**Six-axis hexapod positioner with a rotary table**

**Who needs it**
Laboratories and test ranges that align heavy mirrors, samples and antenna feeds. They need six small, exact movements and endless rotation of the load in one machine.

**What it does**
- Carries 200 kg, with its centre up to 150 mm above the mounting face.
- Moves from mid travel, one axis at a time: ±65 mm level both ways, ±45 mm vertically, ±18° about each axis.
- Travels at 3 mm/s or more in any straight line, in steps of 1 µm.
- Turns the load endlessly, one turn in 15 s or less. This must work at any tilt with the load's centre up to 10 mm off the table's axis.
- Leaves a hole of at least 30 mm open through the table for a beam or cables.
- Holds the load when power fails or the emergency stop is pressed.

**Limits**
- Mounting face no more than 400 mm high at mid travel.
- Base within a 650 mm circle.
- Under 45 kg, without the separate control cabinet.
- No more than 48 V on the machine.
- Indoors, 10 to 40 °C, light dust.

**Customer interfaces**
- Fixed loads: six M6 on a 200 mm circle.
- Turning loads: eight M4 on a 130 mm circle.

**Service**
- A strut and its cable can be exchanged without soldering or splicing.

**Business**
- 40 machines a year.
- Parts and assembly below 18,000 dollars a machine. Any tooling must pay for itself within two years.
- Processes and suppliers are open.

# The design

**What a strut must do**

I set the lower pins 253 mm from the centre and the upper ones 150 mm, in pairs. Each strut is then 301 mm between pins and leans 31° from upright. More splay would stiffen the machine sideways, but the footprint limits it.

The worst single move in the brief is 18° of tilt, which takes 41 mm of strut. I give each strut ±48 mm to its limit switches and stop it in software at ±46 mm, so that some travel is left for combined moves. Rubber buffers follow at about 50 mm.

Level and centred, 200 kg puts 1,962 N / (6 × cos 31°) = 381 N on a strut. Tilted, shifted and with its centre 150 mm up, I estimate 1,150 N. I rate the strut at 1,500 N.

**Keeping the top below 400 mm**

The height limit decides three things.

- **Motor beside the screw.** Gearhead, brake, motor and encoder stack to 92 mm. In line with the screw, at the same lean and with a coupling as deep as the belts' case, they would add 79 mm and bring the top to 429 mm. So the motor stands beside the screw and drives it by two toothed belts, side by side, at 54 mm centres.
- **Table inside the platform.** From the disc's face to the plate under its gears, the table is 55 mm deep. Set on top, it would reach 405 mm. The joint flanges, 45 mm over their flats, need a platform about that deep anyway.
- **Upper joints on the platform's side faces.** Hung underneath with the same 37 mm reach, they would raise the top to 408 mm.

The mounting face then stands at 350 mm. The table lies 0.5 mm lower, so a flat plate bolted to the platform clears it.

**A strut that pushes and holds**

A plain trapezoidal screw would hold by itself, but it has play. At about 27 % efficiency it would also need 1.36 N m for 1,150 N, and the geared motor gives 0.94 N m. I choose a preloaded ball screw, 12 mm with 2 mm lead, which needs 0.53 N m at 1,500 N.

A 0.26 N m stepper alone would push only 735 N through it, so a 4:1 planetary gearhead goes between. Stalled, the strut pushes 0.26 × 4 × 0.81 × 2π / 0.002 = 2,650 N. That is under the screw's 3,600 N, and I size the joints for it. At 480 rpm the strut moves at 4 mm/s.

A ball screw runs backwards, so each motor has a spring-applied brake of 0.3 N m. Through the gearhead it holds about 3,800 N.

A pair of angular contact bearings takes thrust both ways. The rod slides in a bush and on a guide ring, and may twist.

**Joints that swing without play**

Each end needs two free rotations; the rod's twist is the fifth. Flexures have no play, but they bend only a few degrees, and I estimate swings of 16° at the lower pins and 31° at the upper ones. I use a swivel and a crossing pin.

The swivel runs on a preloaded pair of taper roller bearings. The upper pin stands 30 mm beyond the journal's corner. Stalled, 2,650 N × 30 mm on a 20 mm journal gives 101 MPa, which the 0.3 mm fillet raises to an estimated 240 MPa. The hubs are tempered 420 stainless, with 500 MPa yield.

The hub's tongue holds a hardened 8 mm pin, on which the fork turns in two needle bearings. Pins are ground in grades 0.002 mm apart and matched to each gauged fork, so no ear has play. The forks are 7075 for strength, as the pressed-in bearings keep the ears under standing stress, up to 175 MPa beside the caps' threads. In the T6 temper it can crack by stress corrosion, and a cracked fork lets go of its strut. So I take overaged T73, which is some 15 % weaker. Stalled, 2,650 N on the 116 mm² of the upper ears' narrowest section gives 23 MPa, and I allow five times that at the edges of the holes. With the standing stress that makes about 290 MPa, against 385 MPa yield.

**A table around an open hole**

A motor on the axis would block the hole, so it hangs to one side and drives a ring gear of 126 teeth through a pinion of 18. One crossed roller bearing, 80 × 120 × 16 mm, carries the disc. At 20° of tilt the load, 177 mm above it, tips it with 1,962 × sin 20° × 0.177 = 119 N m, or 2.4 kN on its 100 mm rolling circle. With the load's own weight that makes about 3.9 kN; the bearing's static rating is 42 kN.

At 20° of tilt, 200 kg lying 10 mm off the axis needs 200 × 9.81 × sin 20° × 0.010 = 6.7 N m. The drive is rated at 10 N m. A second, spring-loaded gear takes up the teeth's backlash to 11 N m (8 springs × 27 N × 53 mm). The brake holds 0.06 × 100 × 7 = 42 N m.

**Making forty a year**

- **Base, platform and strut housings** are milled from 6061-T6. The base weighs about 7 kg; in steel it would add some 13 kg and break the mass limit.
- **Flanges, hubs, pins, rods, threaded rings, caps, bearing blocks, guide tubes and the table** are turned, and milled where they need flats or holes. One flange serves all twelve joints.
- **Fork seats** are bored in one pass, before the slot parts the ears.
- **Gears** are hobbed, and the **bottom plate** is laser-cut.
- **Covers** are the exception. At 240 a year of one shape they may carry a mould, though its payback is still to be shown, so they are ABS with 1° of taper. To keep that count whole, left and right struts share all their pieces, with a cable notch on both sides.

Motors, screws, bearings, belts, pulleys, window panes and connectors are bought.

**One cable to each strut**

Motor, brake, encoder and limit switches share one 5 mm cable. It leaves the strut through the notch on its lower side, makes a loop and enters the hollow base through a grommet. There it ends in a 12 mm plug, which passes the grommet's 18 mm hole, so strut and cable come off together. The table's cable lies in a loose coil on the base. Seven panel sockets at the rear lead to the cabinet.

**Building it up**

The base gets its swivels first. Each strut is built on the bench: the screw's lock nut is tightened in the open, then come block, tube, lid, motor, belts, case and cover. The struts are pinned to the base. The platform, with its table and swivels fitted, is lowered onto a stand, and each rod is run out and pinned to it. Last, the machine is turned over, the cables are plugged in and the bottom plate closes the duct.

**Check against the brief**

- **200 kg, centre 150 mm up:** to be tested; an estimated 1,150 N against 1,500 N rated.
- **Travel:** met, one axis at a time: ±75 mm level, ±50 mm vertical, ±20° tilt, ±22° about the vertical. The worst takes 45.6 mm of strut.
- **Speed:** met. A strut never has to change length faster than the platform moves in a straight line, and it does 4 mm/s.
- **1 µm steps:** to be tested. A full motor step is 2.5 µm, so this relies on microstepping. The encoder sits ahead of the gearhead, whose 3 arcmin of play is 0.3 µm at the screw.
- **Table:** met, one turn in 12 s, with 6.7 of 10 N m used. Beyond 15 mm off the axis, 200 kg can't be turned at full tilt.
- **Open hole:** met, 35 mm.
- **Holding without power:** met by the brakes' ratings. The strut brakes act through the belts, so a single belt would release its strut when it broke. Each strut therefore has two, 4.5 mm wide, and either can hold it alone: 1,500 N turns the screw back with 0.48 N m, which pulls 33 N at the pulley's 14.3 mm radius, and I estimate that one belt may carry 50 N. A window in the case's round end shows a broken one. That the second belt takes over without jumping teeth has to be tested. An emergency stop is to drop the same brakes from the cabinet, which isn't in the model.
- **Height:** met, 350 mm.
- **Footprint:** met for the base, 580 mm. The strut housings overhang its rim by about 20 mm at mid travel and 40 mm at full sideways travel, so they sweep some 660 mm. I have to ask the buyer whether the 650 mm circle binds them too; if so, the housings must move inwards.
- **Mass:** met by estimate, though over my budget of 34 kg. Struts 16, joints 6, base 8, platform and table 7 and cables 1 make about 38 kg, against 45; to be weighed.
- **48 V:** met. The motors run on 48 V, the brakes and home sensor on 24 V, the encoders on 5 V.
- **10 to 40 °C and dust:** to be tested. The pin grades are chosen for 0 to 50 °C, and wipers guard the rods.
- **Strut exchange:** met, but the base must come off its mount to reach the plug.
- **Customer interfaces:** met, six M6 on 200 mm and eight M4 on 130 mm. A turning load needs a foot no wider than the 158 mm table.
- **Cost:** not costed, nor is the mould's payback. Both must be worked out from quotes before release, against 18,000 dollars and two years. The moulded cover, the common strut and flange, and the catalogue drives are meant to keep the cost down.

One more weak spot: the limit switches guard only the struts. In combined moves the table's motor comes within an estimated 7 mm of the covers, and the forks within 0.9 mm of the flanges' screws. Only the controller's limits keep them clear. Before release I must work out what tolerances and control errors take from the 0.9 mm, and trim the forks or narrow the combined moves if too little is left.

design.py (build123d, millimetres) builds the pieces and their assembly, and ends with product, the parts list, where each made piece names the folder of its shop programs. Its other words: bodies: what moves as one, the first standing still; joins: how the copies of a body hold; joints: a tree, each at 0 in the pose drawn; loops: pins that close a linkage; couples: gears, screws, belts and cables; cables: drawn only; order: each copy with the way it comes from, and how far; show: about six seconds of the product at work; stands: false if it is held, hung or bolted down; mounted: what a wall, door or bench holds; yearly: how many are made in a year; spec: the ratings, loads, sizes and flows of such a product; drives: what moves each axis; tools: tool points with their payload; tolerances: datums, sizes and fits that matter, by piece. Part 1 of 3:

FILE: design.py
"""Six-axis positioning hexapod for 200 kg, with an endless rotary table in its platform."""

import functools
import math
from collections import namedtuple

from build123d import *


# ---------------------------------------------------------------- standard sizes
PITCH = {2.5: 0.45, 3: 0.5, 4: 0.7, 5: 0.8, 6: 1}  # metric coarse
CLEAR = {2.5: 2.9, 3: 3.4, 4: 4.5, 5: 5.5, 8: 9}  # ISO 273 medium
HEAD = {2.5: 4.5, 3: 5.5, 4: 7, 5: 8.5}  # ISO 4762
KEY = {2.5: 2, 3: 2.5, 4: 3, 5: 4}
SINK = {3: 6.8, 4: 9}  # countersinks for ISO 10642
SUNK_D, SUNK, SMALL_SUNK_D = 7.5, 4.5, 6  # counterbores for M4, and for M3
DOWEL_D, DOWEL_L, DOWEL_DEPTH, DOWEL_PRESS = 3, 8, 7, 0.02
FIT, LEAD_IN = 0.04, 0.5  # what comes off each pilot, and the chamfer of its seat
SLIP = 0.03  # holes are reamed so much over for a pin that slides in
SEAT_THREAD, FLOOR_THREAD, CAP_THREAD, FOOT_THREAD, COVER_THREAD, BOARD_THREAD = 11.5, 8, 6.3, 9.5, 6.3, 5.1  # depths of blind threads
CLAMP_THREAD, STAGE_THREAD, GEAR_THREAD, EARTH_THREAD, TABLE_THREAD, CLIP_THREAD = 9.5, 8.5, 9, 7, 6.5, 6

# ---------------------------------------------------------------- layout
HEIGHT = 350
LEAN = 8  # of the base's lobes and of the platform's faces
STROKE = 48
SOFTWARE_LIMIT = 46  # the controller stops each strut here, short of the earliest switch
TRAVEL = {"x": 75, "y": 75, "z": 50, "rx": 20, "ry": 20, "rz": 22}  # of the platform, either way, with one axis moving alone
LOWER_SEAT = (43, 57)  # down the lobe from its crease, and to each side
UPPER_SEAT = (32, 29)  # to each side on the platform's face, and down from its top edge
LOWER_REACH, UPPER_REACH = 29, 37  # from a joint's seat to its pin

# ---------------------------------------------------------------- base
BASE_D, BASE_T, BASE_FLAT, BASE_APERTURE, BASE_EDGE = 580, 35, 228, 210, 2.5
SCOOP_R, SCOOP_HALF = 150, 99
SCOOP_CENTRE = BASE_FLAT + math.sqrt(SCOOP_R**2 - SCOOP_HALF**2)
CREASE = BASE_FLAT * math.cos(math.radians(60)) + SCOOP_HALF * math.sin(math.radians(60))
LOBES, SCOOPS = (-30, 90, 210), (-90, 30, 150)
MOUNT_R, MOUNT_SPREAD, MOUNT_BORE, MOUNT_FLOOR = 275, 22, 15, 12  # nine ISO 4762 M8
LOCATING_HOLES, LOCATING_D = ((281, 214), (281, 94)), 8  # radius and angle; H7
SPARE_HOLES = ((92, -80), (130, -104))  # M3, for the user's cable clips
RELIEF_D, RELIEF_DEPTH = 444, 5  # the base stands on its lobes only
DUCT_D, DUCT_WALL, DUCT_TOP, DUCT_CORNER = 410, 10, 30, 10  # cable duct in the underside
GROMMET_R, GROMMET_SPREAD, GROMMET_HOLE, GROMMET_D, GROMMET_H = 169, 20, 18, 24, 6
TABLE_GROMMET = (172, 168)  # radius and angle
# Each strut's cable passes its grommet, is gripped by a clip, and ends in the duct in a push-pull plug of size 1B. The plug goes through
# the grommet's hole, so that a strut comes off with its cable; the free socket lies in a second clip. Both clips hang on bosses
LINK_D, LINK_PLUG_L, LINK_SOCKET_L, LINK_NOSE_D, LINK_NOSE_L, LINK_NUT_D, LINK_NUT_L = 12, 43, 40.5, 9, 11, 11, 9
LINK_Z, LINK_SKEWS, BOSS_D = 12.5, (-15, 15, 15), 10  # the two runs of a lobe pass each other at this angle to its crease
DUCT_CLIP_AT, LINK_MOUTH_AT, SOCKET_CLIP_AT = 24, 68, 88  # along each run from its grommet
FLOOR_T = 3
FLOOR_SCREWS = ((110, range(0, 360, 60)), (213, [a + s * 25 for a in LOBES for s in (-1, 1)]))
BAR_L, BAR_T, BAR_H, BAR_FACE, BAR_SCREWS = 107.6, 10, 24.8, 190, 25  # socket bars in the rear scoops
SOCKET_THREAD, SOCKET_PITCH, SOCKET_FLANGE = 17, 25, 22  # M17 x 1 panel sockets
CLIPS = ((125, 90, 0), (136, 37, -25))  # radius, angle, and turn of each clip on the table's cable
CLIP_TAB, CLIP_BAND, CLIP_T = 11, 10, 0.8
STRUT_CLIP_TAB, STRUT_CLIP_BAND = 9, 8
CABLE_D, TABLE_CABLE_D, LEAD_D, SENSOR_LEAD_D = 5, 7, 2.5, 1.5

# ---------------------------------------------------------------- end joints
FLANGE_D, FLANGE_FLATS, FLANGE_T, FLANGE_SCREWS = 63, 45, 10, (46, 26.5)
SPIGOT_D, SPIGOT_L, SEAT_DEPTH = 42, 18, 24.5
# A pair of taper roller bearings 32904, back to back. The upper pin overhangs it: at a strut's peak force the front row takes 7.2 kN
# of its 17.5 kN, and the journal's corner 230 MPa
SWIVEL_BORE, SWIVEL_OD, SWIVEL_B, SWIVEL_Z, SWIVEL_PRESS = 20, 37, 25, -18, 0.01
CONE_STAND, CAGE_ROOM, CAGE_DEPTH = 3, 34, 2.5  # each cone stands out of its cup, and its cage wants room
SWIVEL_TOP = SWIVEL_Z + SWIVEL_B
CUP_Z, CUP_TOP = SWIVEL_Z + CONE_STAND, SWIVEL_TOP - CONE_STAND
JOURNAL_D, CUP_SEAT = SWIVEL_BORE + SWIVEL_PRESS, SWIVEL_OD - SWIVEL_PRESS
SWIVEL_THREAD, SWIVEL_RING_BORE, HUB_NUT_L = 39, 29, 6
HUB_D, HUB_TOP, HUB_SHOULDER, HUB_CORNER, HUB_NECK, HUB_END = 28, 13.5, 24, 0.3, 18.4, SWIVEL_Z - HUB_NUT_L
TONGUE_R, TONGUE_T, TONGUE_NECK, TONGUE_FILLET = 11, 10, 17, 3.2
TONGUE_LEAD_IN, TONGUE_RUN_OUT, PIN_LEAD_IN = 1, 6, 0.4  # chamfers that find the fork's slot and the pin; the first runs out below the pin
PIN_L, PIN_TAPER, PIN_TAPER_ANGLE, PIN_HOLE = 28, 1, 15, 8.06  # the tongue's hole takes the largest grade of pin
PIN_RELIEF_D, PIN_RELIEF_OFFSET = 6, 2  # opposite the set screw, so that the pin is clamped in a vee and has no play either way
LOWER_SET_LEAN = -45  # the lower set screw leans outboard, where a key passes under the fork
NEEDLE_BEARING_BORE = 8.03  # inside the needles, once pressed in: 8.014 to 8.043
NEEDLE_BEARING_OD = 12  # outside diameter, once pressed in
NEEDLE_BEARING_L = 8  # width
NEEDLE_BEARING_NEEDLE = 1.5  # needle diameter
NEEDLE_BEARING_N = 15  # needles
NEEDLE_BEARING_WALL = (NEEDLE_BEARING_OD - NEEDLE_BEARING_BORE) / 2 - NEEDLE_BEARING_NEEDLE  # cup wall
NEEDLE_Y = 6  # from the middle of the fork to each needle bearing HK0808; its outer end lies at the cap's pilot
NEEDLE_PRESS = 0.025  # the middle of R6, the cup maker's fit in light alloy: 11.969 to 11.980; it leaves 175 MPa at most beside the caps' threads
# The preload comes from the pin. Cups are gauged and paired within 0.002, both seats of a fork are bored in one pass, and the fitted ears
# are gauged again: they agree within 0.003. Pins are ground in grades 0.002 apart, and each fork gets the one that is 0.003 to 0.005 over its
# wider ear. From 0 to 50 C no ear has play or more than 0.01 of preload. The middle grade is drawn
PIN_PRELOAD, PIN_GRADES = 0.004, 0.016  # the grades reach so far to either side
PIN_D = NEEDLE_BEARING_BORE + PIN_PRELOAD
FORK_W, FORK_GAP, EAR_BORE, EAR_LEAD_IN = 29, 10.4, NEEDLE_BEARING_OD - NEEDLE_PRESS, 0.3
CAP_PCD, CAP_PILOT, CAP_T, LOWER_CAP_T, CAP_PULL_PCD = 17, 0.45, 3.5, 5, 14
LOWER_CAP_D, UPPER_CAP_D = 25, 22
LOWER_EAR_R, FOOT_L, FOOT_TIP, FOOT_SLOT, FOOT_WAIST = 13, 58, 4, 11.5, 6
FOOT_SCREWS, FOOT_SEAT, FOOT_DOWELS = (46, 9), 14.5, 20
UPPER_EAR_R, COLLAR_D, COLLAR_Z, COLLAR_T, COLLAR_FLAT = 11, 51, 14, 9, 15
COLLAR_EDGE = 3  # chamfer along the collar's flat, for the tongue's swing
STUD_THREAD, STUD_PITCH, STUD_L, STUD_PILOT, STUD_PILOT_L = 16, 1.5, 22, 18, 3  # screwed into the rod with thread lock

# ---------------------------------------------------------------- strut; z runs up from the lower pin, y outboard
CASE_Z, CASE_H, CASE_HALF, CASE_INBOARD, CASE_NOSE, CASE_CORNER = 18, 21, 36, 33, 54, 14
LID_Z, LID_T, LID_INSET, LID_HOLE = CASE_Z + CASE_H, 9, 2.8, 36
LID_TOP = LID_Z + LID_T
BELT_CENTRES, BELT_ROOM, BELT_FLOOR = CASE_NOSE, 34, 22
NOTCH_Y, NOTCH_W, LID_NOTCH_W, LID_NOTCH_X = 30, 6, 8, 24
NOTCH_Z = LID_Z - NOTCH_W / 2
SLEEVE_D, SLEEVE_OUT = 6.4, 18  # the cable's grey sleeve; notch and cover squeeze it
SLEEVE_BEND, SLEEVE_ANGLE, SLEEVE_L = 16, 54, 10  # its way up through the lid
CASE_SCREWS = ((-29, 19), (29, 19), (-29, 55), (29, 55), (0, -26), (0, 83))
CASE_DOWELS = ((26, -14), (-16, 77))
COVER_TOP, COVER_WALL, COVER_TAPER, COVER_SWEEP, COVER_EDGE = 223.5, 2.5, 3.3, (118, 214), 2  # a taper of 1 degree for the mould
COVER_SCREWS_Y, COVER_SCREWS_Z = (-2, 39), 44
SLEEVE_BEND_X = CASE_HALF - COVER_WALL - 0.5
SLEEVE_KNEE = SLEEVE_BEND_X - SLEEVE_BEND * math.tan(math.radians(SLEEVE_ANGLE / 2))
BLOCK_W, BLOCK_D, BLOCK_TOP, BLOCK_PILOT, BLOCK_SCREWS = 46, 62, 68, 3, 37
BLOCK_PAD = NOTCH_Y - CABLE_D / 2 - CLIP_T  # the block's outboard face carries the clip that grips the strut's cable
THRUST_BORE, THRUST_OD, THRUST_B, THRUST_Z, THRUST_THREAD, THRUST_SHOULDER = 10, 26, 16, 49, 28, 23.5  # a pair of 7000
THRUST_TOP = THRUST_Z + THRUST_B
SCREW_D, SCREW_LEAD, SCREW_END, SCREW_TOP, SHAFT_D, SHAFT_FLAT = 12, 2, 25, 203, 8, 3.5
SCREW_NECK, SCREW_NECK_L = 8.8, 2  # relief under the bearings, so that the lock nut has thread to spare
NUT_D, NUT_L, NUT_FLANGE, NUT_FLANGE_T, NUT_PCD, NUT_SUNK, NUT_THREAD = 20, 22, 34, 6, 27, 2.8, 6  # its maker finishes the flange and the screw's end to drawing
TUBE_D, TUBE_BORE, TUBE_FOOT, TUBE_STOP = 44, 35, 11, 195
TUBE_TOP = COVER_TOP + 1
GREASE_Z = 75  # M4 port below the wear ring's way: with the cover slid up 45, a syringe reaches the screw
VENT_D = 2  # opposite that port: the air that the rod moves comes from under the cover
BUSH_OD, BUSH_L, BUSH_Z, BUFFER_T = 32, 15, 199.5, 1.5
WIPER_OD, WIPER_L, WIPER_Z, WIPER_LIP = 35, 4, 215, 27  # sunk so that the rod's flats never reach its lip
BAND_D, BAND_W, BANDS = 54, 8, (105, 172)  # bands on the guide tube that carry the board
ROD_D, ROD_L, ROD_BORE, ROD_FLATS, ROD_FLATS_L, ROD_CLOCK = 28, 150, 14.5, 24, 11, -40
HEAD_D, HEAD_L = 34.4, 14.5  # the rod's head carries the nut
WEAR_GROOVE, MAGNET_GROOVE = (32, 1.5, 7.5), (29.5, 9, 13)  # diameter, from, to
PULLEY_Z, PULLEY_TEETH, PULLEY_OD, PULLEY_FLANGE, PULLEY_FACE, PULLEY_RIM, PULLEY_HUB, PULLEY_L = 23, 30, 27.89, 32, 10.3, 1.2, 20, 20.2  # HTD 3M
BELT_PITCH, BELT_W, BELT_GROOVE = 3, 9, 0.6  # two belts of 4.5 side by side: either holds the strut when the other breaks
WINDOW_D, WINDOW_ANGLE, PANE_D, PANE_T = 11, 45, 14, 2  # in the case's nose, where both belts show on the motor's pulley
PULLEY_SCREW_Z = 16.5
PLATE_L, PLATE_W, PLATE_T, PLATE_CORNER, PLATE_SCREWS, PLATE_ADJUST = 62, 36, 5, 10, (52, 16), 3
GEARHEAD_D, GEARHEAD_L, GEARHEAD_PILOT, GEARHEAD_PCD, GEARHEAD_SHAFT = 36, 28, 22, 28, 26
BRAKE_L, STEPPER_W, STEPPER_L, ENCODER_D, ENCODER_L = 14, 42, 34, 36, 16  # NEMA 17
MOTOR_Z = LID_TOP + PLATE_T
BRAKE_Z = MOTOR_Z + GEARHEAD_L
STEPPER_Z = BRAKE_Z + BRAKE_L
ENCODER_Z = STEPPER_Z + STEPPER_L
BOARD_W, BOARD_L, BOARD_T, BOARD_Y, BOARD_Z = 26, 122, 1.6, 25, 77
BRAKE_PLUG_Z, MOTOR_PLUG_Z, ENCODER_PLUG_Z = BRAKE_Z + BRAKE_L / 2, ENCODER_Z - 7, ENCODER_Z + ENCODER_L / 2

# ---------------------------------------------------------------- platform and table; z runs up from the top face
PLATFORM_T, JOINT_FACE, PLAIN_FACE, PLATFORM_EDGE = 55, 114, 119.5, 1
PAYLOAD_PCD, PAYLOAD_DEPTH, PAYLOAD_DOWELS, PAYLOAD_DOWEL_D, PAYLOAD_DOWEL_DEPTH = 200, 12, (60, 240), 6, 8
EARTH_DROP, EARTH_POCKET, SMALL_CORNER = 45, (14, 9, 2), 2.2
TABLE_D, TABLE_T, TABLE_BORE, TABLE_GAP, TABLE_PCD = 158, 9.5, 35, 1, 130
TABLE_TOP = -0.5  # the table lies sunk, so that a flat plate on the platform clears it; a load that turns stands on a foot no wider than the table
TABLE_RECESS, TABLE_RECESS_DEPTH, TABLE_DOWELS, TABLE_DOWEL_D, TABLE_DOWEL_DEPTH = 55, 4, ((50, 60), (50, 240)), 5, 6
TABLE_PILOT, TABLE_PILOT_L = 60, 3  # centres the ring gear
SLEW_BORE, SLEW_OD, SLEW_B, SLEW_TOP, SLEW_SHOULDER, SLEW_LEDGE = 80, 120, 16, -18.5, 92, 108  # crossed roller bearing
SLEW_Z = SLEW_TOP - SLEW_B
CLAMP_D, CLAMP_T, CLAMP_PCD, CLAMP_GAP = 148, 8, 136, 0.3
MODULE, GEAR_TEETH, PINION_TEETH, BACKLASH = 1, 126, 18, 0.1  # the teeth are so thin that the centres may close by 0.27 before they bind
GEAR_Z, GEAR_B, GEAR_HUB, GEAR_PCD, GEAR_ROOM, GEAR_CEILING, PINION_ROOM = -48, 5, 87, 45, 132, -38.5, 24
# A second, loose gear lies on the ring gear, wound by one tooth against eight springs of 27 N. Their 11 N m keep both flanks
# of the pinion in contact up to the table's rated torque, whatever the centre distance
SPLIT_Z, SPLIT_B, SPLIT_COLLAR, SPLIT_PLAY, SPLIT_FLOAT = GEAR_Z + GEAR_B, 3.5, 93, 0.1, 0.15
SPRINGS, SPRING_R, SPRING_D, SPRING_WIRE, SPRING_COILS, SPRING_FREE, SPRING_L = 8, 53, 4.5, 0.8, 8, 14, 11.4
POCKET_W, POCKET_DEPTH, POCKET_SEAT = 5, 2.35, 3.2
PINION_Z, PINION_HUB, PINION_HUB_L, PINION_B = -53.2, 15, 5, 9
PINION_BORE, KEY_SUNK, KEY_Z, KEYWAY_TO = SHAFT_D + SLIP, 1.2, 7, 5  # keyways to DIN 6885; retaining compound takes up the play and holds the pinion endways
PARALLEL_KEY_B = 2  # width
PARALLEL_KEY_H = 2  # height
PARALLEL_KEY_L = 10  # length over the round ends
PARALLEL_KEY_CHAMFER = 0.2  # chamfer of the long edges
DRIVE_R, DRIVE_ANGLE = MODULE * (GEAR_TEETH + PINION_TEETH) / 2, 20
STAGE_D, STAGE_T, STAGE_TOP, STAGE_PCD, STAGE_BORE = 194, 5, -50.5, 160, 55
STAGE_Z, STAGE_PLATE_D = STAGE_TOP - STAGE_T, STAGE_D - 2 * FIT
DRIVE_D, DRIVE_L, DRIVE_FLANGE, DRIVE_FLANGE_T, DRIVE_SCREWS, DRIVE_PILOT, DRIVE_SHAFT = 32, 130, 40, 6, 32, 22, 16
DRIVE_GEAR_L, DRIVE_BRAKE_L, DRIVE_SOCKET = 46, 18, (0, -21, 92)
STAGE_CLIP = (-12, 63, 95)  # x, y and turn of the clip that grips the table's cable
BRACKET_L, BRACKET_T, BRACKET_H, BRACKET_Y, BRACKET_WINDOW, BRACKET_SCREWS, BRACKET_LUG = 60, 8, 18, 40, (14, 12), 32, (-23, -5)
HOME_R, HOME_ANGLE, HOME_GAP, HOME_L = 55, 110, 0.6, 20  # inductive sensor M5 x 0.5
PLUG_AT, PLUG_TILT, PLUG_SIZE = (-35, 32, -80), -37, (12, 9, 21)

HANG = (Align.CENTER, Align.CENTER, Align.MAX)
STAND = (Align.CENTER, Align.CENTER, Align.MIN)
FLIP = Rot(180, 0, 0)


# ================================================================ drawing aids
def polar(r, angle):
    return r * math.cos(math.radians(angle)), r * math.sin(math.radians(angle))


def around(d, count, start=0):
    return [polar(d / 2, start + 360 * k / count) for k in range(count)]


def corners(w, h):
    return [(i * w / 2, j * h / 2) for i in (-1, 1) for j in (-1, 1)]


def lathe(*points):
    """A closed outline of (diameter, z); a third number chamfers that corner."""
    out = []
    for k, (d, z, *c) in enumerate(points):
        if not c:
            out.append((d, z))
            continue
        for d2, z2, *_ in (points[k - 1], points[(k + 1) % len(points)]):
            share = c[0] / math.hypot((d2 - d) / 2, z2 - z)
            out.append((d + (d2 - d) * share, z + (z2 - z) * share))
    return out


def section(outline):
    with BuildSketch(Plane.XZ) as half:
        with BuildLine():
            Polyline(*[(d / 2, z) for d, z in outline], close=True)
        make_face()
    return half.sketch


def turned(outline):
    with BuildPart() as part:
        revolve(section(outline), Axis.Z)
    return part.part


def sleeve(bore, d, length, c=0.3, z=0):
    return lathe((bore, z), (d, z, c), (d, z + length, c), (bore, z + length))


def drilled(d, depth):
    """A hole down from each current location."""
    Cylinder(d / 2, depth, align=HANG, mode=Mode.SUBTRACT)


def tapped(d, depth):
    """A blind thread, with the tap drill two pitches deeper."""
    drilled(d, depth)
    drilled(d - PITCH[d], depth + 2 * PITCH[d])


def counterbored(d, bore, depth, through):
    drilled(bore, depth)
    drilled(CLEAR[d], through)


def countersunk(d, through):
    Cone(CLEAR[d] / 2, SINK[d] / 2, (SINK[d] - CLEAR[d]) / 2, align=HANG, mode=Mode.SUBTRACT)
    drilled(CLEAR[d], through)


def from_above(points, z):
    return [Pos(x, y, z) for x, y in points]


def from_below(points, z):
    return [Pos(x, y, z) * FLIP for x, y in points]


def along_x(side):
    return Rot(0, 90 * side, 0)


def along_y(side):
    return Rot(-90 * side, 0, 0)


def teeth(count):
    """Involute teeth of 20 degrees, the first on +x."""
    pitch, angle = MODULE * count / 2, math.radians(20)
    base, root, tip = pitch * math.cos(angle), pitch - 1.25 * MODULE, pitch + MODULE
    involute = lambda a: math.tan(a) - a
    half = lambda r: math.degrees((math.pi * MODULE / 2 - BACKLASH) / (2 * pitch) + involute(angle) - involute(math.acos(min(base / r, 1))))
    low, edges = max(base, root), []
    for k in range(count):
        at = lambda r, side: polar(r, 360 * k / count + side * half(r))
        edges.append(Edge.make_line(at(tip, -1), at(tip, 1)))
        edges.append(Edge.make_line(at(root, 1), polar(root, 360 * (k + 1) / count - half(root))))
        for side in (-1, 1):
            edges.append(Edge.make_three_point_arc(at(low, side), at(pitch, side), at(tip, side)))
            if low > root:
                edges.append(Edge.make_line(at(root, side), at(low, side)))
    return Face(Wire(edges))


# ================================================================ base
LOBE_PLANES = [Rot(0, 0, a) * Pos(CREASE, 0, BASE_T) * Rot(0, LEAN, 0) for a in LOBES]
LOWER_SEATS = [[lobe * Pos(LOWER_SEAT[0], side * LOWER_SEAT[1]) * Rot(0, 0, 90) for side in (-1, 1)] for lobe in LOBE_PLANES]
MOUNT_HOLES = [polar(MOUNT_R, a + k * MOUNT_SPREAD) for a in LOBES for k in (-1, 0, 1)]
GROMMETS = [polar(GROMMET_R, a + side * GROMMET_SPREAD) for a in LOBES for side in (-1, 1)] + [polar(*TABLE_GROMMET)]
FLOOR_HOLES = [polar(r, a) for r, angles in FLOOR_SCREWS for a in angles]
BARS = [Rot(0, 0, a) * Pos(BAR_FACE - BAR_T / 2, 0, RELIEF_DEPTH) * Rot(0, 0, -90) for a in SCOOPS[1:]]
BAR_HOLES = [tuple((bar * Pos(side * BAR_SCREWS, 0)).position)[:2] for bar in BARS for side in (-1, 1)]
BAR_SOCKETS = [Pos((k - 1.5) * SOCKET_PITCH, BAR_T / 2, BAR_H / 2) * along_y(1) for k in range(4)]
CLIP_PLACES = [Pos(*polar(r, a), BASE_T) * Rot(0, 0, a + turn) for r, a, turn in CLIPS]
CLIP_HOLES = [tuple((clip * Pos(CLIP_TAB, 0)).position)[:2] for clip in CLIP_PLACES]
RUN_TURNS = [(a - side * 90 - skew, math.copysign(90, skew)) for a, skew in zip(LOBES, LINK_SKEWS) for side in (-1, 1)]  # heading, and the way to the lobe's other run
RUNS = [Pos(*grommet, LINK_Z) * Rot(0, 0, heading) for grommet, (heading, _) in zip(GROMMETS, RUN_TURNS)]
LINKS = [run * Pos(LINK_MOUTH_AT, 0) * along_x(1) for run in RUNS]
DUCT_CLIPS = [run * Pos(DUCT_CLIP_AT, 0, CABLE_D / 2 + CLIP_T) * Rot(0, 0, -way) * FLIP for run, (_, way) in zip(RUNS, RUN_TURNS)]
SOCKET_CLIPS = [run * Pos(SOCKET_CLIP_AT, 0, LINK_D / 2 + CLIP_T) * Rot(0, 0, way) * FLIP for run, (_, way) in zip(RUNS, RUN_TURNS)]
DUCT_BOSSES, SOCKET_BOSSES = [clip * Pos(STRUT_CLIP_TAB, 0) for clip in DUCT_CLIPS], [clip * Pos(CLIP_TAB, 0) for clip in SOCKET_CLIPS]


def lobe_rim():
    """The edge of a lobe's sloping face, in that face: end of the crease, corner, tip."""
    slope = math.cos(math.radians(LEAN))
    ends = [Vector(x, -BASE_FLAT).rotate(Axis.Z, -LOBES[0]) for x in (SCOOP_HALF, math.sqrt(BASE_D**2 / 4 - BASE_FLAT**2))]
    return [((p.X - CREASE) / slope, abs(p.Y)) for p in ends] + [((BASE_D / 2 - CREASE) / slope, 0)]


def base_outline():
    with BuildSketch() as plan:
        Circle(BASE_D / 2)
        with PolarLocations(BASE_FLAT + BASE_D / 2, 3, SCOOPS[0]):
            Rectangle(BASE_D, BASE_D, mode=Mode.SUBTRACT)
        with PolarLocations(SCOOP_CENTRE, 3, SCOOPS[0]):
            Circle(SCOOP_R, mode=Mode.SUBTRACT)
        Circle(BASE_APERTURE / 2, mode=Mode.SUBTRACT)
    return plan.sketch


def duct_outline():
    with BuildSketch() as plan:
        Circle(DUCT_D / 2)
        with PolarLocations(SCOOP_CENTRE, 3, SCOOPS[0]):
            Circle(SCOOP_R + DUCT_WALL, mode=Mode.SUBTRACT)
        fillet([v for v in plan.vertices() if abs(math.hypot(v.X, v.Y) - DUCT_D / 2) < 0.01 and abs(v.Y) > 0.01], DUCT_CORNER)
        with Locations(*[Rot(0, 0, a) * Pos(BAR_FACE, 0) for a in SCOOPS[1:]]):  # windows for the socket bars
            Rectangle(6 * BAR_T, BAR_L + 0.4)
        Circle(BASE_APERTURE / 2 + DUCT_WALL, mode=Mode.SUBTRACT)
    return plan.sketch


def lobe_cut():
    """What comes off a lobe: all above its sloping face, and the chamfer round its rim."""
    start, corner, tip = lobe_rim()
    rim = Edge.make_three_point_arc((corner[0], -corner[1]), tip, corner)
    c, d = BASE_EDGE, 2 * rim.radius
    with BuildPart() as cut:
        Box(BASE_D / 2, BASE_D, BASE_T, align=(Align.MIN, Align.CENTER, Align.MIN))
        for side in (-1, 1):
            a, b = Vector(start[0], side * start[1]), Vector(corner[0], side * corner[1])
            way = (b - a).normalized()
            with BuildSketch(Plane(a - way * 3 * c, x_dir=Vector(0, 0, 1), z_dir=way)):
                Polygon((c, 2 * c * side), (-2 * c, -c * side), (c, -c * side), align=None)
            extrude(amount=(b - a).length + 6 * c, dir=way)
        with Locations(rim.arc_center):
            add(turned([(d - 4 * c, c), (d + 2 * c, -2 * c), (d + 2 * c, c)]))
    return cut.part


def joint_seat():
    """The bore and the four threads that take a joint flange."""
    Cone(SPIGOT_D / 2, SPIGOT_D / 2 + LEAD_IN, LEAD_IN, align=HANG, mode=Mode.SUBTRACT)
    drilled(SPIGOT_D, SEAT_DEPTH)
    with GridLocations(*FLANGE_SCREWS, 2, 2):
        tapped(5, SEAT_THREAD)


def make_base():
    c = BASE_EDGE
    with BuildPart() as base:
        extrude(base_outline(), BASE_T)
        with Locations(*LOBE_PLANES):
            add(lobe_cut(), mode=Mode.SUBTRACT)
        for d, places in ((BASE_APERTURE, [(0, 0)]), (2 * SCOOP_R, around(2 * SCOOP_CENTRE, 3, SCOOPS[0]))):
            with Locations(*from_above(places, BASE_T)):
                Cone(d / 2 - c, d / 2 + c, 2 * c, align=HANG, mode=Mode.SUBTRACT)
        Cylinder(RELIEF_D / 2, RELIEF_DEPTH, align=STAND, mode=Mode.SUBTRACT)
        extrude(duct_outline(), DUCT_TOP, mode=Mode.SUBTRACT)
        for bosses in (DUCT_BOSSES, SOCKET_BOSSES):
            with Locations(*bosses):
                Cylinder(BOSS_D / 2, DUCT_TOP - bosses[0].position.Z, align=HANG)
                tapped(3, CLIP_THREAD)
        with Locations(*[seat for pair in LOWER_SEATS for seat in pair]):
            joint_seat()
        with Locations(*from_above(MOUNT_HOLES, BASE_T)):
            counterbored(8, MOUNT_BORE, BASE_T - MOUNT_FLOOR, BASE_T)
        with Locations(*from_above([polar(*p) for p in LOCATING_HOLES], BASE_T)):
            drilled(LOCATING_D, BASE_T)
        with Locations(*from_above(GROMMETS, BASE_T)):
            drilled(GROMMET_HOLE, BASE_T - DUCT_TOP)
        with Locations(*from_above([*SPARE_HOLES, *CLIP_HOLES], BASE_T)):
            drilled(3, BASE_T - DUCT_TOP)
        with Locations(*from_below(FLOOR_HOLES, RELIEF_DEPTH)):
            tapped(3, FLOOR_THREAD)
    return base.part


def floor_outline():
    with BuildSketch() as plan:
        add(base_outline())
        Circle(RELIEF_D / 2 - 0.5, mode=Mode.INTERSECT)
    return plan.sketch


def make_bottom_plate():
    with BuildPart() as plate:
        extrude(floor_outline(), FLOOR_T)
        with Locations(*from_below(FLOOR_HOLES + BAR_HOLES, 0)):
            countersunk(3, FLOOR_T)
    return plate.part


def make_socket_bar():
    with BuildPart() as bar:
        Box(BAR_L, BAR_T, BAR_H, align=STAND)
        with Locations(*BAR_SOCKETS):
            drilled(SOCKET_THREAD, BAR_T)
        with Locations(*from_below([(-BAR_SCREWS, 0), (BAR_SCREWS, 0)], 0)):
            tapped(3, FLOOR_THREAD)
    return bar.part


# ================================================================ end joints; z runs from the seat to the pin
RELIEF = 1.5  # run-out behind each fine thread
FLANGE = lathe((CAGE_ROOM, -SPIGOT_L), (SPIGOT_D - FIT, -SPIGOT_L, 0.8), (SPIGOT_D - FIT, 0), (FLANGE_D, 0), (FLANGE_D, FLANGE_T, 0.4), (SWIVEL_THREAD, FLANGE_T),
               (SWIVEL_THREAD, CUP_TOP + RELIEF), (SWIVEL_THREAD + 0.4, CUP_TOP + RELIEF), (SWIVEL_THREAD + 0.4, CUP_TOP), (CUP_SEAT, CUP_TOP, 0.3),
               (CUP_SEAT, CUP_Z), (CAGE_ROOM, CUP_Z))


def clamp_ring(bore, thread, bearing, length, mouth):
    """A threaded ring whose nose presses on a bearing's outer ring; its mouth clears what turns."""
    return lathe(*mouth, (bearing - 0.4, 0), (bearing - 0.4, 0.6), (thread, 0.6, 0.5), (thread, length, 0.5), (bore, length))


SWIVEL_RING_L, THRUST_RING_L, THRUST_RING_BORE, SPANNER_HOLE, SPANNER_DEPTH = FLANGE_T - CUP_TOP, 5.7, 20, 2, 2
SWIVEL_RING = clamp_ring(SWIVEL_RING_BORE, SWIVEL_THREAD, SWIVEL_OD, SWIVEL_RING_L, [(SWIVEL_RING_BORE, CAGE_DEPTH), (CAGE_ROOM, CAGE_DEPTH), (CAGE_ROOM, 0)])
THRUST_RING = clamp_ring(THRUST_RING_BORE, THRUST_THREAD, THRUST_OD, THRUST_RING_L, [(THRUST_RING_BORE, 1), (THRUST_RING_BORE + 2, 0)])


def hub_outline(top):
    return lathe((0, HUB_END), (SWIVEL_BORE, HUB_END, 0.7), (SWIVEL_BORE, SWIVEL_Z), (HUB_NECK, SWIVEL_Z), (HUB_NECK, SWIVEL_Z + 2), (JOURNAL_D, SWIVEL_Z + 2),
                 (JOURNAL_D, SWIVEL_TOP), (HUB_SHOULDER, SWIVEL_TOP), (HUB_SHOULDER, SWIVEL_TOP + 1), (HUB_D, SWIVEL_TOP + 1), (HUB_D, top), (0, top))


def make_joint_flange():
    with BuildPart() as flange:
        revolve(section(FLANGE), Axis.Z)
        Box(FLANGE_D, FLANGE_FLATS, 4 * FLANGE_T, mode=Mode.INTERSECT)
        with Locations(*from_above(corners(*FLANGE_SCREWS), FLANGE_T)):
            drilled(CLEAR[5], FLANGE_T)
    return flange.part


def spanner_holes(bore, thread):
    return around((bore + thread - 1) / 2, 2)


def make_swivel_ring():
    with BuildPart() as ring:
        revolve(section(SWIVEL_RING), Axis.Z)
        with Locations(*from_above(spanner_holes(SWIVEL_RING_BORE, SWIVEL_THREAD), SWIVEL_RING_L)):
            drilled(SPANNER_HOLE, SPANNER_DEPTH)
    return ring.part


def tongue_outline(reach):
    """The tongue seen along its pin, with the hub's boss under it."""
    with BuildSketch() as side:
        with Locations((0, reach)):
            Circle(TONGUE_R)
        Rectangle(TONGUE_NECK, reach, align=(Align.CENTER, Align.MIN))
        Rectangle(HUB_D + 8, HUB_TOP, align=(Align.CENTER, Align.MIN))
        fillet([v for v in side.vertices() if abs(abs(v.X) - TONGUE_NECK / 2) < 0.01], TONGUE_FILLET)
    return side.sketch


def set_screw_mouth(reach, lean):
    return Pos(0, 0, reach) * Rot(0, lean, 0) * Pos(0, 0, TONGUE_R)


def pin_relief(reach, lean):
    return set_screw_mouth(reach, lean) * Pos(0, 0, -TONGUE_R - PIN_RELIEF_OFFSET)


def tongue_lead_in(reach):
    """What the chamfers take off both faces of the tongue's round end."""
    with BuildPart() as cut:
        with Locations((0, 0, reach - TONGUE_RUN_OUT)):
            Box(HUB_D, 2 * TONGUE_T, 2 * TONGUE_R, align=STAND)
        with BuildPart(mode=Mode.SUBTRACT) as blank:
            with BuildSketch(Plane.XZ):
                with Locations((0, reach / 2)):
                    SlotCenterToCenter(reach, 2 * TONGUE_R, rotation=90)
            extrude(amount=TONGUE_T / 2, both=True)
            chamfer(blank.faces().filter_by(Plane.XZ).edges(), TONGUE_LEAD_IN)
    return cut.part


def hub(reach, lean):
    with BuildPart() as part:
        extrude(Plane.XZ * tongue_outline(reach), TONGUE_T / 2, both=True)
        Cylinder(HUB_D / 2, 2 * reach, align=STAND, mode=Mode.INTERSECT)
        split(bisect_by=Plane.XY.offset(HUB_TOP - 1))
        add(tongue_lead_in(reach), mode=Mode.SUBTRACT)
        revolve(section(hub_outline(HUB_TOP)), Axis.Z)
        fillet(part.edges().filter_by_position(Axis.Z, SWIVEL_TOP - 0.01, SWIVEL_TOP + 0.01).filter_by(GeomType.CIRCLE).sort_by(SortBy.RADIUS)[0], HUB_CORNER)
        with Locations(*[Pos(0, side * TONGUE_T / 2, reach) * along_y(side) for side in (-1, 1)]):
            Cone(PIN_HOLE / 2, PIN_HOLE / 2 + PIN_LEAD_IN, PIN_LEAD_IN, align=HANG, mode=Mode.SUBTRACT)
            drilled(PIN_HOLE, TONGUE_T)
        with Locations(pin_relief(reach, lean) * along_y(1)):
            Cylinder(PIN_RELIEF_D / 2, TONGUE_T, mode=Mode.SUBTRACT)
        with Locations(set_screw_mouth(reach, lean)):
            drilled(4, TONGUE_R)
    return part.part


def make_lower_hub():
    return hub(LOWER_REACH, LOWER_SET_LEAN)


def make_upper_hub():
    return hub(UPPER_REACH, 0)


PIN_END = PIN_D - 2 * PIN_TAPER * math.tan(math.radians(PIN_TAPER_ANGLE))


def pin_outline(d, taper):
    return lathe((0, 0), (PIN_END, 0), (d, taper), (d, PIN_L - taper), (PIN_END, PIN_L), (0, PIN_L))


def make_joint_pin():
    """The needles' inner race; its tapers ease it in under them."""
    with BuildPart() as pin:
        revolve(section(pin_outline(PIN_D, PIN_TAPER)), Axis.Z)
    return pin.part


CAP_HOLES = around(CAP_PCD, 4)


def ear_holes():
    """Seats of the needle bearings and threads of the caps, in both ears of a fork."""
    with Locations(*[Pos(0, side * FORK_W / 2) * along_y(side) for side in (-1, 1)]):
        Cone(EAR_BORE / 2, EAR_BORE / 2 + EAR_LEAD_IN, EAR_LEAD_IN, align=HANG, mode=Mode.SUBTRACT)
        drilled(EAR_BORE, FORK_W / 2)
        with Locations(*CAP_HOLES):
            tapped(2.5, CAP_THREAD)


def foot_outline():
    """The lower fork seen along its pin."""
    knee = polar(LOWER_EAR_R, 22)
    with BuildSketch() as side:
        Polygon((FOOT_L / 2, CASE_Z), (-FOOT_L / 2, CASE_Z), (-FOOT_L / 2, CASE_Z - FOOT_TIP), (-knee[0], knee[1]), knee, (FOOT_L / 2, CASE_Z - FOOT_TIP), align=None)
        Circle(LOWER_EAR_R)
        fillet([v for v in side.vertices() if abs(v.Y - knee[1]) < 0.01], FOOT_WAIST)
    return side.sketch


FOOT_HOLES = [(i * FOOT_SCREWS[0] / 2, j * FOOT_SCREWS[1]) for i in (-1, 1) for j in (-1, 0, 1)]
FOOT_PINS = around(FOOT_DOWELS, 2)


def make_lower_fork():
    with BuildPart() as fork:
        extrude(Plane.XZ * foot_outline(), FORK_W / 2, both=True)
        with Locations((0, 0, FOOT_SLOT)):
            Box(FOOT_L, FORK_GAP, 3 * LOWER_EAR_R, align=HANG, mode=Mode.SUBTRACT)
        ear_holes()
        with Locations(*from_below(FOOT_HOLES, 0)):
            counterbored(3, SMALL_SUNK_D, FOOT_SEAT, CASE_Z)
        with Locations(*from_below(FOOT_PINS, FOOT_SLOT)):
            drilled(DOWEL_D + SLIP, CASE_Z)
    return fork.part


ROD_END = COLLAR_Z + COLLAR_T
STUD_NECK, STUD_NECK_Z, STUD_NECK_L = STUD_THREAD - 2.3, ROD_END + STUD_PILOT_L, 3


def upper_fork_outline(low):
    pilot, neck, start = STUD_NECK_Z, STUD_NECK, STUD_NECK_Z + STUD_NECK_L
    return lathe((0, low), (COLLAR_D, low), (COLLAR_D, ROD_END, 0.4), (STUD_PILOT - FIT, ROD_END), (STUD_PILOT - FIT, pilot, 0.4), (neck, pilot), (neck, start),
                 (STUD_THREAD, start), (STUD_THREAD, ROD_END + STUD_L, 1), (0, ROD_END + STUD_L))


def ear_outline():
    with BuildSketch() as side:
        Circle(UPPER_EAR_R)
        Rectangle(2 * UPPER_EAR_R, COLLAR_Z, align=(Align.CENTER, Align.MIN))
    return side.sketch


def make_upper_fork():
    """Its z runs from the pin down into the rod; the collar's flat faces the platform."""
    with BuildPart() as fork:
        extrude(Plane.XZ * ear_outline(), FORK_W / 2, both=True)
        Box(COLLAR_D, FORK_GAP, COLLAR_D, mode=Mode.SUBTRACT)
        ear_holes()
        revolve(section(upper_fork_outline(COLLAR_Z)), Axis.Z)
        split(bisect_by=Plane.YZ.offset(-COLLAR_FLAT))
        with Locations(Pos(-COLLAR_FLAT, 0, COLLAR_Z) * Rot(0, 45, 0)):
            Box(COLLAR_EDGE * math.sqrt(2), COLLAR_D, COLLAR_EDGE * math.sqrt(2), mode=Mode.SUBTRACT)
    return fork.part


def cap_outline(d, t):
    return lathe((0, -CAP_PILOT), (NEEDLE_BEARING_OD - 0.2, -CAP_PILOT), (NEEDLE_BEARING_OD - 0.2, 0), (d, 0), (d, t, 0.4), (0, t))


CAP_SUNK_D, CAP_SUNK, CAP_RECESS = 5, 2.5, 9
PULL_HOLES, PULL_HOLE_D = around(CAP_PULL_PCD, 2, 45), 2


def cap(d, t, preload=False, sunk=0):
    with BuildPart() as part:
        revolve(section(cap_outline(d, t)), Axis.Z)
        with Locations(*from_above(CAP_HOLES, t)):
            drilled(CLEAR[2.5], t)
            if sunk:
                drilled(CAP_SUNK_D, sunk)
        with Locations(*from_above(PULL_HOLES, t)):
            drilled(PULL_HOLE_D, t)
        if preload:
            with Locations((0, 0, t)):
                drilled(3, t)
            drilled(CAP_RECESS, CAP_PILOT)  # only the screw bears on the pin
    return part.part


def make_lower_cap():
    return cap(LOWER_CAP_D, LOWER_CAP_T, sunk=CAP_SUNK)


def make_lower_preload_cap():
    return cap(LOWER_CAP_D, CAP_T, preload=True)


def make_upper_cap():
    return cap(UPPER_CAP_D, CAP_T)


def make_upper_preload_cap():
    return cap(UPPER_CAP_D, CAP_T, preload=True)


# ================================================================ strut
def strut_outline(inset=0.0, nose=CASE_NOSE):
    """The outline that case, lid and cover share: two corners inboard, a round nose outboard."""
    x, r, y = CASE_HALF - inset, CASE_CORNER - inset, CASE_CORNER - CASE_INBOARD
    with BuildSketch() as plan:
        with BuildLine():
            Line((x, y), (x, nose))
            ThreePointArc((x, nose), (0, nose + x), (-x, nose))
            Line((-x, nose), (-x, y))
            RadiusArc((-x, y), (r - x, y - r), -r)
            Line((r - x, y - r), (x - r, y - r))
            RadiusArc((x - r, y - r), (x, y), -r)
        make_face()
    return plan.sketch


def belt_room():
    with BuildSketch() as plan:
        with Locations((0, BELT_CENTRES / 2 + 1)):
            SlotCenterToCenter(BELT_CENTRES + 2, BELT_ROOM, rotation=90)
    return plan.sketch


# A cable notch on either side serves left and right struts. Behind the cover each curves up, and runs on as a ramp in the lid:
# case and lid shut the belt room off from it, and what falls into the spare notch stays in its lowest part
NOTCH_CENTRE = (SLEEVE_BEND_X, NOTCH_Z + SLEEVE_BEND)
NOTCH_END = tuple(c + v for c, v in zip(NOTCH_CENTRE, polar(SLEEVE_BEND, -90 - SLEEVE_ANGLE)))
RAMP = Pos(NOTCH_END[0], 0, NOTCH_END[1]) * Rot(0, SLEEVE_ANGLE - 90, 0) * Pos((LID_NOTCH_W - SLEEVE_D) / 2, 0)  # z runs up the middle of the lid's ramp
NOTCH_SIDES = [Pos(0, NOTCH_Y) * Rot(0, 0, turn) for turn in (0, 180)]
# The seat of the window's pane; z runs outwards
WINDOW = Pos(0, BELT_CENTRES, PULLEY_Z + PULLEY_RIM + PULLEY_FACE / 2) * Rot(0, 0, WINDOW_ANGLE) * Pos(CASE_HALF - 1.5 * PANE_T, 0) * along_x(1)


def case_notch():
    with BuildPart() as cut:
        with BuildLine(Plane.XZ) as way:
            straight = Line((CASE_HALF + 1, NOTCH_Z), (SLEEVE_BEND_X, NOTCH_Z))
            TangentArc(straight @ 1, NOTCH_END, tangent=(-1, 0))
        with BuildSketch(Plane.YZ.offset(CASE_HALF + 1)):
            with Locations((0, LID_Z)):
                SlotOverall(2 * NOTCH_W, NOTCH_W, rotation=90)
        sweep(path=way.line)
    return cut.part


def lid_ramp():
    with BuildPart() as cut:
        with BuildSketch(RAMP):
            with Locations((LID_T, 0)):
                SlotCenterToCenter(2 * LID_T, LID_NOTCH_W)
        extrude(amount=2 * LID_T, both=True)
    return cut.part


def make_transfer_case():
    with BuildPart() as case:
        extrude(Pos(0, 0, CASE_Z) * strut_outline(), CASE_H)
        extrude(Pos(0, 0, BELT_FLOOR) * belt_room(), CASE_H, mode=Mode.SUBTRACT)
        with Locations(*NOTCH_SIDES):
            add(case_notch(), mode=Mode.SUBTRACT)
        with Locations(WINDOW):
            Cylinder(PANE_D / 2 + 0.1, 2 * PANE_T, align=STAND, mode=Mode.SUBTRACT)
            drilled(WINDOW_D, CASE_HALF / 2)
        with Locations(*from_below(CASE_SCREWS, CASE_Z)):
            counterbored(4, SUNK_D, SUNK, CASE_H)
        with Locations(*from_below(FOOT_HOLES, CASE_Z)):
            tapped(3, FOOT_THREAD)
        with Locations(*from_below(FOOT_PINS, CASE_Z), *from_above(CASE_DOWELS, LID_Z)):
            drilled(DOWEL_D - DOWEL_PRESS, DOWEL_DEPTH)
    return case.part


BLOCK_HOLES = corners(BLOCK_SCREWS, BLOCK_SCREWS)
PLATE_HOLES = [(x, y + BELT_CENTRES) for x, y in corners(*PLATE_SCREWS)]
COVER_HOLES = [Pos(side * CASE_HALF, y, COVER_SCREWS_Z) * along_x(side) for side in (-1, 1) for y in COVER_SCREWS_Y]


def lid_outline():
    with BuildSketch() as plan:
        add(strut_outline(LID_INSET))
        with Locations((-CASE_HALF, NOTCH_Y), (CASE_HALF, NOTCH_Y)):
            SlotCenterToCenter(2 * (CASE_HALF - LID_NOTCH_X), LID_NOTCH_W, mode=Mode.SUBTRACT)
    return plan.sketch


def make_case_lid():
    with BuildPart() as lid:
        extrude(Pos(0, 0, LID_Z) * lid_outline(), LID_T)
        with Locations(*NOTCH_SIDES):
            add(lid_ramp(), mode=Mode.SUBTRACT)
        with Locations(*from_above([(0, 0), (0, BELT_CENTRES)], LID_TOP)):
            drilled(LID_HOLE, LID_T)
        for d, places in ((4, CASE_SCREWS), (3, PLATE_HOLES), (DOWEL_D + SLIP, CASE_DOWELS)):
            with Locations(*from_above(places, LID_TOP)):
                drilled(d, LID_T)
        with Locations(*from_below(BLOCK_HOLES, LID_Z)):
            counterbored(4, SUNK_D, SUNK, LID_T)
        with Locations(*[hole * Pos(0, 0, -LID_INSET) for hole in COVER_HOLES]):
            tapped(2.5, COVER_THREAD)
    return lid.part


GEARHEAD_HOLES = around(GEARHEAD_PCD, 4, 45)


def plate_outline():
    with BuildSketch() as plan:
        RectangleRounded(PLATE_L, PLATE_W, PLATE_CORNER)
        with GridLocations(*PLATE_SCREWS, 2, 2):  # slots tension the belt
            SlotCenterToCenter(PLATE_ADJUST, CLEAR[3], rotation=90, mode=Mode.SUBTRACT)
    return plan.sketch


PLATE_RECESS, PLATE_HOLE = 2.2, 12


def make_motor_plate():
    with BuildPart() as plate:
        extrude(plate_outline(), PLATE_T)
        with Locations((0, 0, PLATE_T)):
            drilled(GEARHEAD_PILOT, PLATE_RECESS)
            drilled(PLATE_HOLE, PLATE_T)
        with Locations(*from_below(GEARHEAD_HOLES, 0)):
            countersunk(3, PLATE_T)
    return plate.part


BLOCK_END = BLOCK_TOP + BLOCK_PILOT
BLOCK = lathe((THRUST_SHOULDER, LID_TOP - 4), (LID_HOLE - FIT, LID_TOP - 4, 0.5), (LID_HOLE - FIT, LID_TOP), (BLOCK_D, LID_TOP), (BLOCK_D, BLOCK_TOP), (TUBE_BORE - FIT, BLOCK_TOP),
              (TUBE_BORE - FIT, BLOCK_END, 0.5), (THRUST_THREAD, BLOCK_END), (THRUST_THREAD, THRUST_TOP + RELIEF), (THRUST_THREAD + 0.4, THRUST_TOP + RELIEF), (THRUST_THREAD + 0.4, THRUST_TOP),
              (THRUST_OD, THRUST_TOP, 0.3), (THRUST_OD, THRUST_Z), (THRUST_SHOULDER, THRUST_Z))


CABLE_CLIMB = SLEEVE_KNEE * math.tan(math.radians(SLEEVE_ANGLE))
CLIP_SEAT = Pos(0, BLOCK_PAD, NOTCH_Z + CABLE_CLIMB - STRUT_CLIP_TAB / math.cos(math.radians(SLEEVE_ANGLE))) * along_y(1)  # one thread serves left and right struts


def make_bearing_block():
    with BuildPart() as block:
        revolve(section(BLOCK), Axis.Z)
        with Locations((0, BLOCK_PAD)):
            Box(BLOCK_W, BLOCK_W / 2 + BLOCK_PAD, BLOCK_END, align=(Align.CENTER, Align.MAX, Align.MIN), mode=Mode.INTERSECT)
        with Locations(*from_above(BLOCK_HOLES, BLOCK_TOP)):
            drilled(CLEAR[4], BLOCK_TOP - LID_TOP)
        with Locations(CLIP_SEAT):
            tapped(3, CLIP_THREAD)
    return block.part


def make_thrust_ring():
    with BuildPart() as ring:
        revolve(section(THRUST_RING), Axis.Z)
        with Locations(*from_above(spanner_holes(THRUST_RING_BORE, THRUST_THREAD), THRUST_RING_L)):
            drilled(SPANNER_HOLE, SPANNER_DEPTH)
    return ring.part


TUBE_FOOT_TOP = BLOCK_TOP + TUBE_FOOT

TUBE = lathe((TUBE_BORE, BLOCK_TOP, 0.8), (BLOCK_D, BLOCK_TOP), (BLOCK_D, TUBE_FOOT_TOP), (TUBE_D, TUBE_FOOT_TOP),
             *[p for z in BANDS for p in ((TUBE_D, z - BAND_W / 2), (BAND_D, z - BAND_W / 2), (BAND_D, z + BAND_W / 2), (TUBE_D, z + BAND_W / 2))],
             (TUBE_D, TUBE_TOP, 0.8), (WIPER_OD, TUBE_TOP, 0.4), (WIPER_OD, WIPER_Z), (BUSH_OD, WIPER_Z, 0.5), (BUSH_OD, BUSH_Z),
             (ROD_D + 1, BUSH_Z), (ROD_D + 1, TUBE_STOP), (TUBE_BORE, TUBE_STOP))
BOARD_SEATS = [Pos(0, BOARD_Y, z) * along_y(1) for z in BANDS]
GREASE_PORT, VENT = [Pos(0, side * BLOCK_W / 2, GREASE_Z) * along_y(side) for side in (-1, 1)]


def make_guide_tube():
    with BuildPart() as tube:
        revolve(section(TUBE), Axis.Z)
        with BuildSketch(Plane.XY.offset(BLOCK_TOP)):
            Circle(BLOCK_D)
            Rectangle(BLOCK_W, BLOCK_W, mode=Mode.SUBTRACT)
        extrude(amount=TUBE_FOOT, mode=Mode.SUBTRACT)
        with Locations(*from_above(BLOCK_HOLES, TUBE_FOOT_TOP)):
            drilled(4, TUBE_FOOT)
        with Locations(*BOARD_SEATS):
            Box(BAND_D, BAND_W, BAND_W, align=STAND, mode=Mode.SUBTRACT)
            tapped(2.5, BOARD_THREAD)
        with Locations(GREASE_PORT):
            drilled(4, BLOCK_W / 2)
        with Locations(VENT):
            drilled(VENT_D, BLOCK_W / 2)
    return tube.part


STUD_START, STUD_END = ROD_L - STUD_PILOT_L - 0.5, ROD_L - STUD_L - 3
ROD = lathe((NUT_D, 0, 0.4), (HEAD_D, 0, 0.5), *[p for d, a, b in (WEAR_GROOVE, MAGNET_GROOVE) for p in ((HEAD_D, a), (d, a), (d, b), (HEAD_D, b))], (HEAD_D, HEAD_L), (ROD_D - FIT, HEAD_L),
            (ROD_D - FIT, ROD_L, 1), (STUD_PILOT, ROD_L, 0.4), (STUD_PILOT, STUD_START), (STUD_THREAD, STUD_START), (STUD_THREAD, STUD_END), (ROD_BORE, STUD_END),
            (ROD_BORE, NUT_L + 1), (NUT_D, NUT_L + 1))
NUT_HOLES = around(NUT_PCD, 4, 45)


def make_rod():
    with BuildPart() as rod:
        revolve(section(ROD), Axis.Z)
        with Locations(*from_above(around(ROD_FLATS + ROD_D, 2), ROD_L)):  # spanner flats
            Box(ROD_D, ROD_D, ROD_FLATS_L, align=HANG, mode=Mode.SUBTRACT)
        with Locations(*from_below(NUT_HOLES, 0)):
            tapped(2.5, NUT_THREAD)
    return rod.part


def cover_sections(wall, top):
    """The cover's nose sweeps in from the motor to the neck, and its sides taper for the mould."""
    low, high = COVER_SWEEP
    for k in range(25):
        z = LID_Z + (top - LID_Z) * k / 24
        t = min(max((z - low) / (high - low), 0), 1)
        slope = CASE_NOSE * 6 * t * (1 - t) / (high - low)
        nose = CASE_NOSE * (1 - t * t * (3 - 2 * t)) - wall * (math.hypot(1, slope) - 1)
        yield Pos(0, 0, z) * strut_outline(wall + COVER_TAPER * (z - LID_Z) / (COVER_TOP - LID_Z), nose)


@functools.cache
def cover_skin():
    """The cover's outer body and the room inside it."""
    outside, room = list(cover_sections(0, COVER_TOP)), list(cover_sections(COVER_WALL, COVER_TOP - COVER_WALL))
    with BuildPart() as body:
        loft(outside)
        fillet(body.faces().sort_by(Axis.Z)[-1].edges(), COVER_EDGE)
    with BuildPart() as inside:
        loft(room)
    return body.part, inside.part


COVER_BORE = TUBE_D + 0.6


def make_cover():
    body, room = cover_skin()
    with BuildPart() as cover:
        add(body)
        add(room, mode=Mode.SUBTRACT)
        with Locations((0, 0, COVER_TOP)):
            drilled(COVER_BORE, 2 * COVER_WALL)
        with Locations(*COVER_HOLES):
            drilled(CLEAR[2.5], 2 * COVER_WALL)
    return cover.part


BOARD_HOLES = [(0, z - BOARD_Z) for z in BANDS]


def make_strut_board():
    """Joins motor and encoder to the strut's cable, and carries the two Hall limit switches."""
    with BuildPart() as board:
        with BuildSketch():
            with Locations((0, BOARD_L / 2)):
                Rectangle(BOARD_W, BOARD_L)
            with Locations(*BOARD_HOLES):
                Circle(2.7 / 2, mode=Mode.SUBTRACT)
        extrude(amount=BOARD_T)
    return board.part


# ================================================================ platform and rotary table
def face_plane(angle, apothem):
    """On a leaning side face, at the middle of its top edge: x level, y up the face."""
    return Rot(0, 0, angle + 90) * Pos(0, -apothem) * Rot(90 + LEAN, 0, 0)


JOINT_FACES = [face_plane(a, JOINT_FACE) for a in SCOOPS]
PLAIN_FACES = [face_plane(a, PLAIN_FACE) for a in LOBES]
UPPER_SEATS = [[face * Pos(side * UPPER_SEAT[0], -UPPER_SEAT[1]) for side in (-1, 1)] for face in JOINT_FACES]
EARTH_SEAT = PLAIN_FACES[0] * Pos(0, -EARTH_DROP)
DRIVE_AT = polar(DRIVE_R, DRIVE_ANGLE)
DRIVE_PLACE = Rot(0, 0, DRIVE_ANGLE) * Pos(DRIVE_R, 0)
DRIVE_HOLES = [tuple((DRIVE_PLACE * Pos(x, y)).position)[:2] for x, y in corners(DRIVE_SCREWS, DRIVE_SCREWS)]
PAYLOAD_HOLES, CLAMP_HOLES, STAGE_HOLES, GEAR_HOLES = around(PAYLOAD_PCD, 6, SCOOPS[0]), around(CLAMP_PCD, 8), around(STAGE_PCD, 6), around(GEAR_PCD, 8)
TABLE_HOLES, PAYLOAD_PINS = around(TABLE_PCD, 8), [polar(PAYLOAD_PCD / 2, a) for a in PAYLOAD_DOWELS]
BRACKET_HOLES = [(side * BRACKET_SCREWS / 2, BRACKET_Y) for side in (-1, 1)]
HOME_AT = polar(HOME_R, HOME_ANGLE)
STAGE_CLIP_PLACE = Pos(*STAGE_CLIP[:2], STAGE_Z) * Rot(0, 0, STAGE_CLIP[2]) * FLIP
STAGE_CLIP_HOLE = tuple((STAGE_CLIP_PLACE * Pos(CLIP_TAB, 0)).position)[:2]
RECESS_FLOOR = SLEW_TOP - CLAMP_GAP


def platform_outline(inset):
    a, b = JOINT_FACE - inset, PLAIN_FACE - inset
    half = (b - a * math.sin(math.radians(30))) / math.cos(math.radians(30))
    with BuildSketch() as plan:
        Polygon(*[Vector(side * half, -a).rotate(Axis.Z, 120 * k) for k in range(3) for side in (-1, 1)], align=None)
    return plan.sketch


def gear_room():
    with BuildSketch() as plan:
        Circle(GEAR_ROOM / 2)
        with Locations(DRIVE_AT):
            Circle(PINION_ROOM / 2)
    return plan.sketch


def make_platform():
    lean = math.tan(math.radians(LEAN))
    levels = [Pos(0, 0, -z) * platform_outline(inset) for z, inset in ((0, PLATFORM_EDGE * (1 + lean)), (PLATFORM_EDGE, PLATFORM_EDGE * lean), (PLATFORM_T, PLATFORM_T * lean))]
    with BuildPart() as platform:
        loft(levels, ruled=True)
        drilled(TABLE_D + 2 * TABLE_GAP, -RECESS_FLOOR)
        drilled(SLEW_OD, -SLEW_Z)
        with Locations((0, 0, RECESS_FLOOR)):
            Cone(SLEW_OD / 2, SLEW_OD / 2 + LEAD_IN, LEAD_IN, align=HANG, mode=Mode.SUBTRACT)
        drilled(SLEW_LEDGE, PLATFORM_T)
        extrude(Pos(0, 0, GEAR_CEILING) * gear_room(), -PLATFORM_T, mode=Mode.SUBTRACT)
        with Locations((0, 0, STAGE_TOP)):
            drilled(STAGE_D, STAGE_T)
        with Locations(*[seat for pair in UPPER_SEATS for seat in pair]):
            joint_seat()
        with Locations(*PAYLOAD_HOLES):
            tapped(6, PAYLOAD_DEPTH)
        with Locations(*PAYLOAD_PINS):
            drilled(PAYLOAD_DOWEL_D, PAYLOAD_DOWEL_DEPTH)
        with Locations(*from_above(CLAMP_HOLES, RECESS_FLOOR)):
            tapped(4, CLAMP_THREAD)
        with Locations(*from_below(STAGE_HOLES, STAGE_TOP)):
            tapped(4, STAGE_THREAD)
        with BuildSketch(EARTH_SEAT):
            RectangleRounded(*EARTH_POCKET[:2], SMALL_CORNER)
        extrude(amount=-EARTH_POCKET[2], mode=Mode.SUBTRACT)
        with Locations(EARTH_SEAT * Pos(0, 0, -EARTH_POCKET[2])):
            tapped(3, EARTH_THREAD)
    return platform.part


TABLE_END, TABLE_UNDER, TABLE_LEDGE = SLEW_Z + 0.3, TABLE_TOP - TABLE_T, TABLE_TOP - TABLE_RECESS_DEPTH
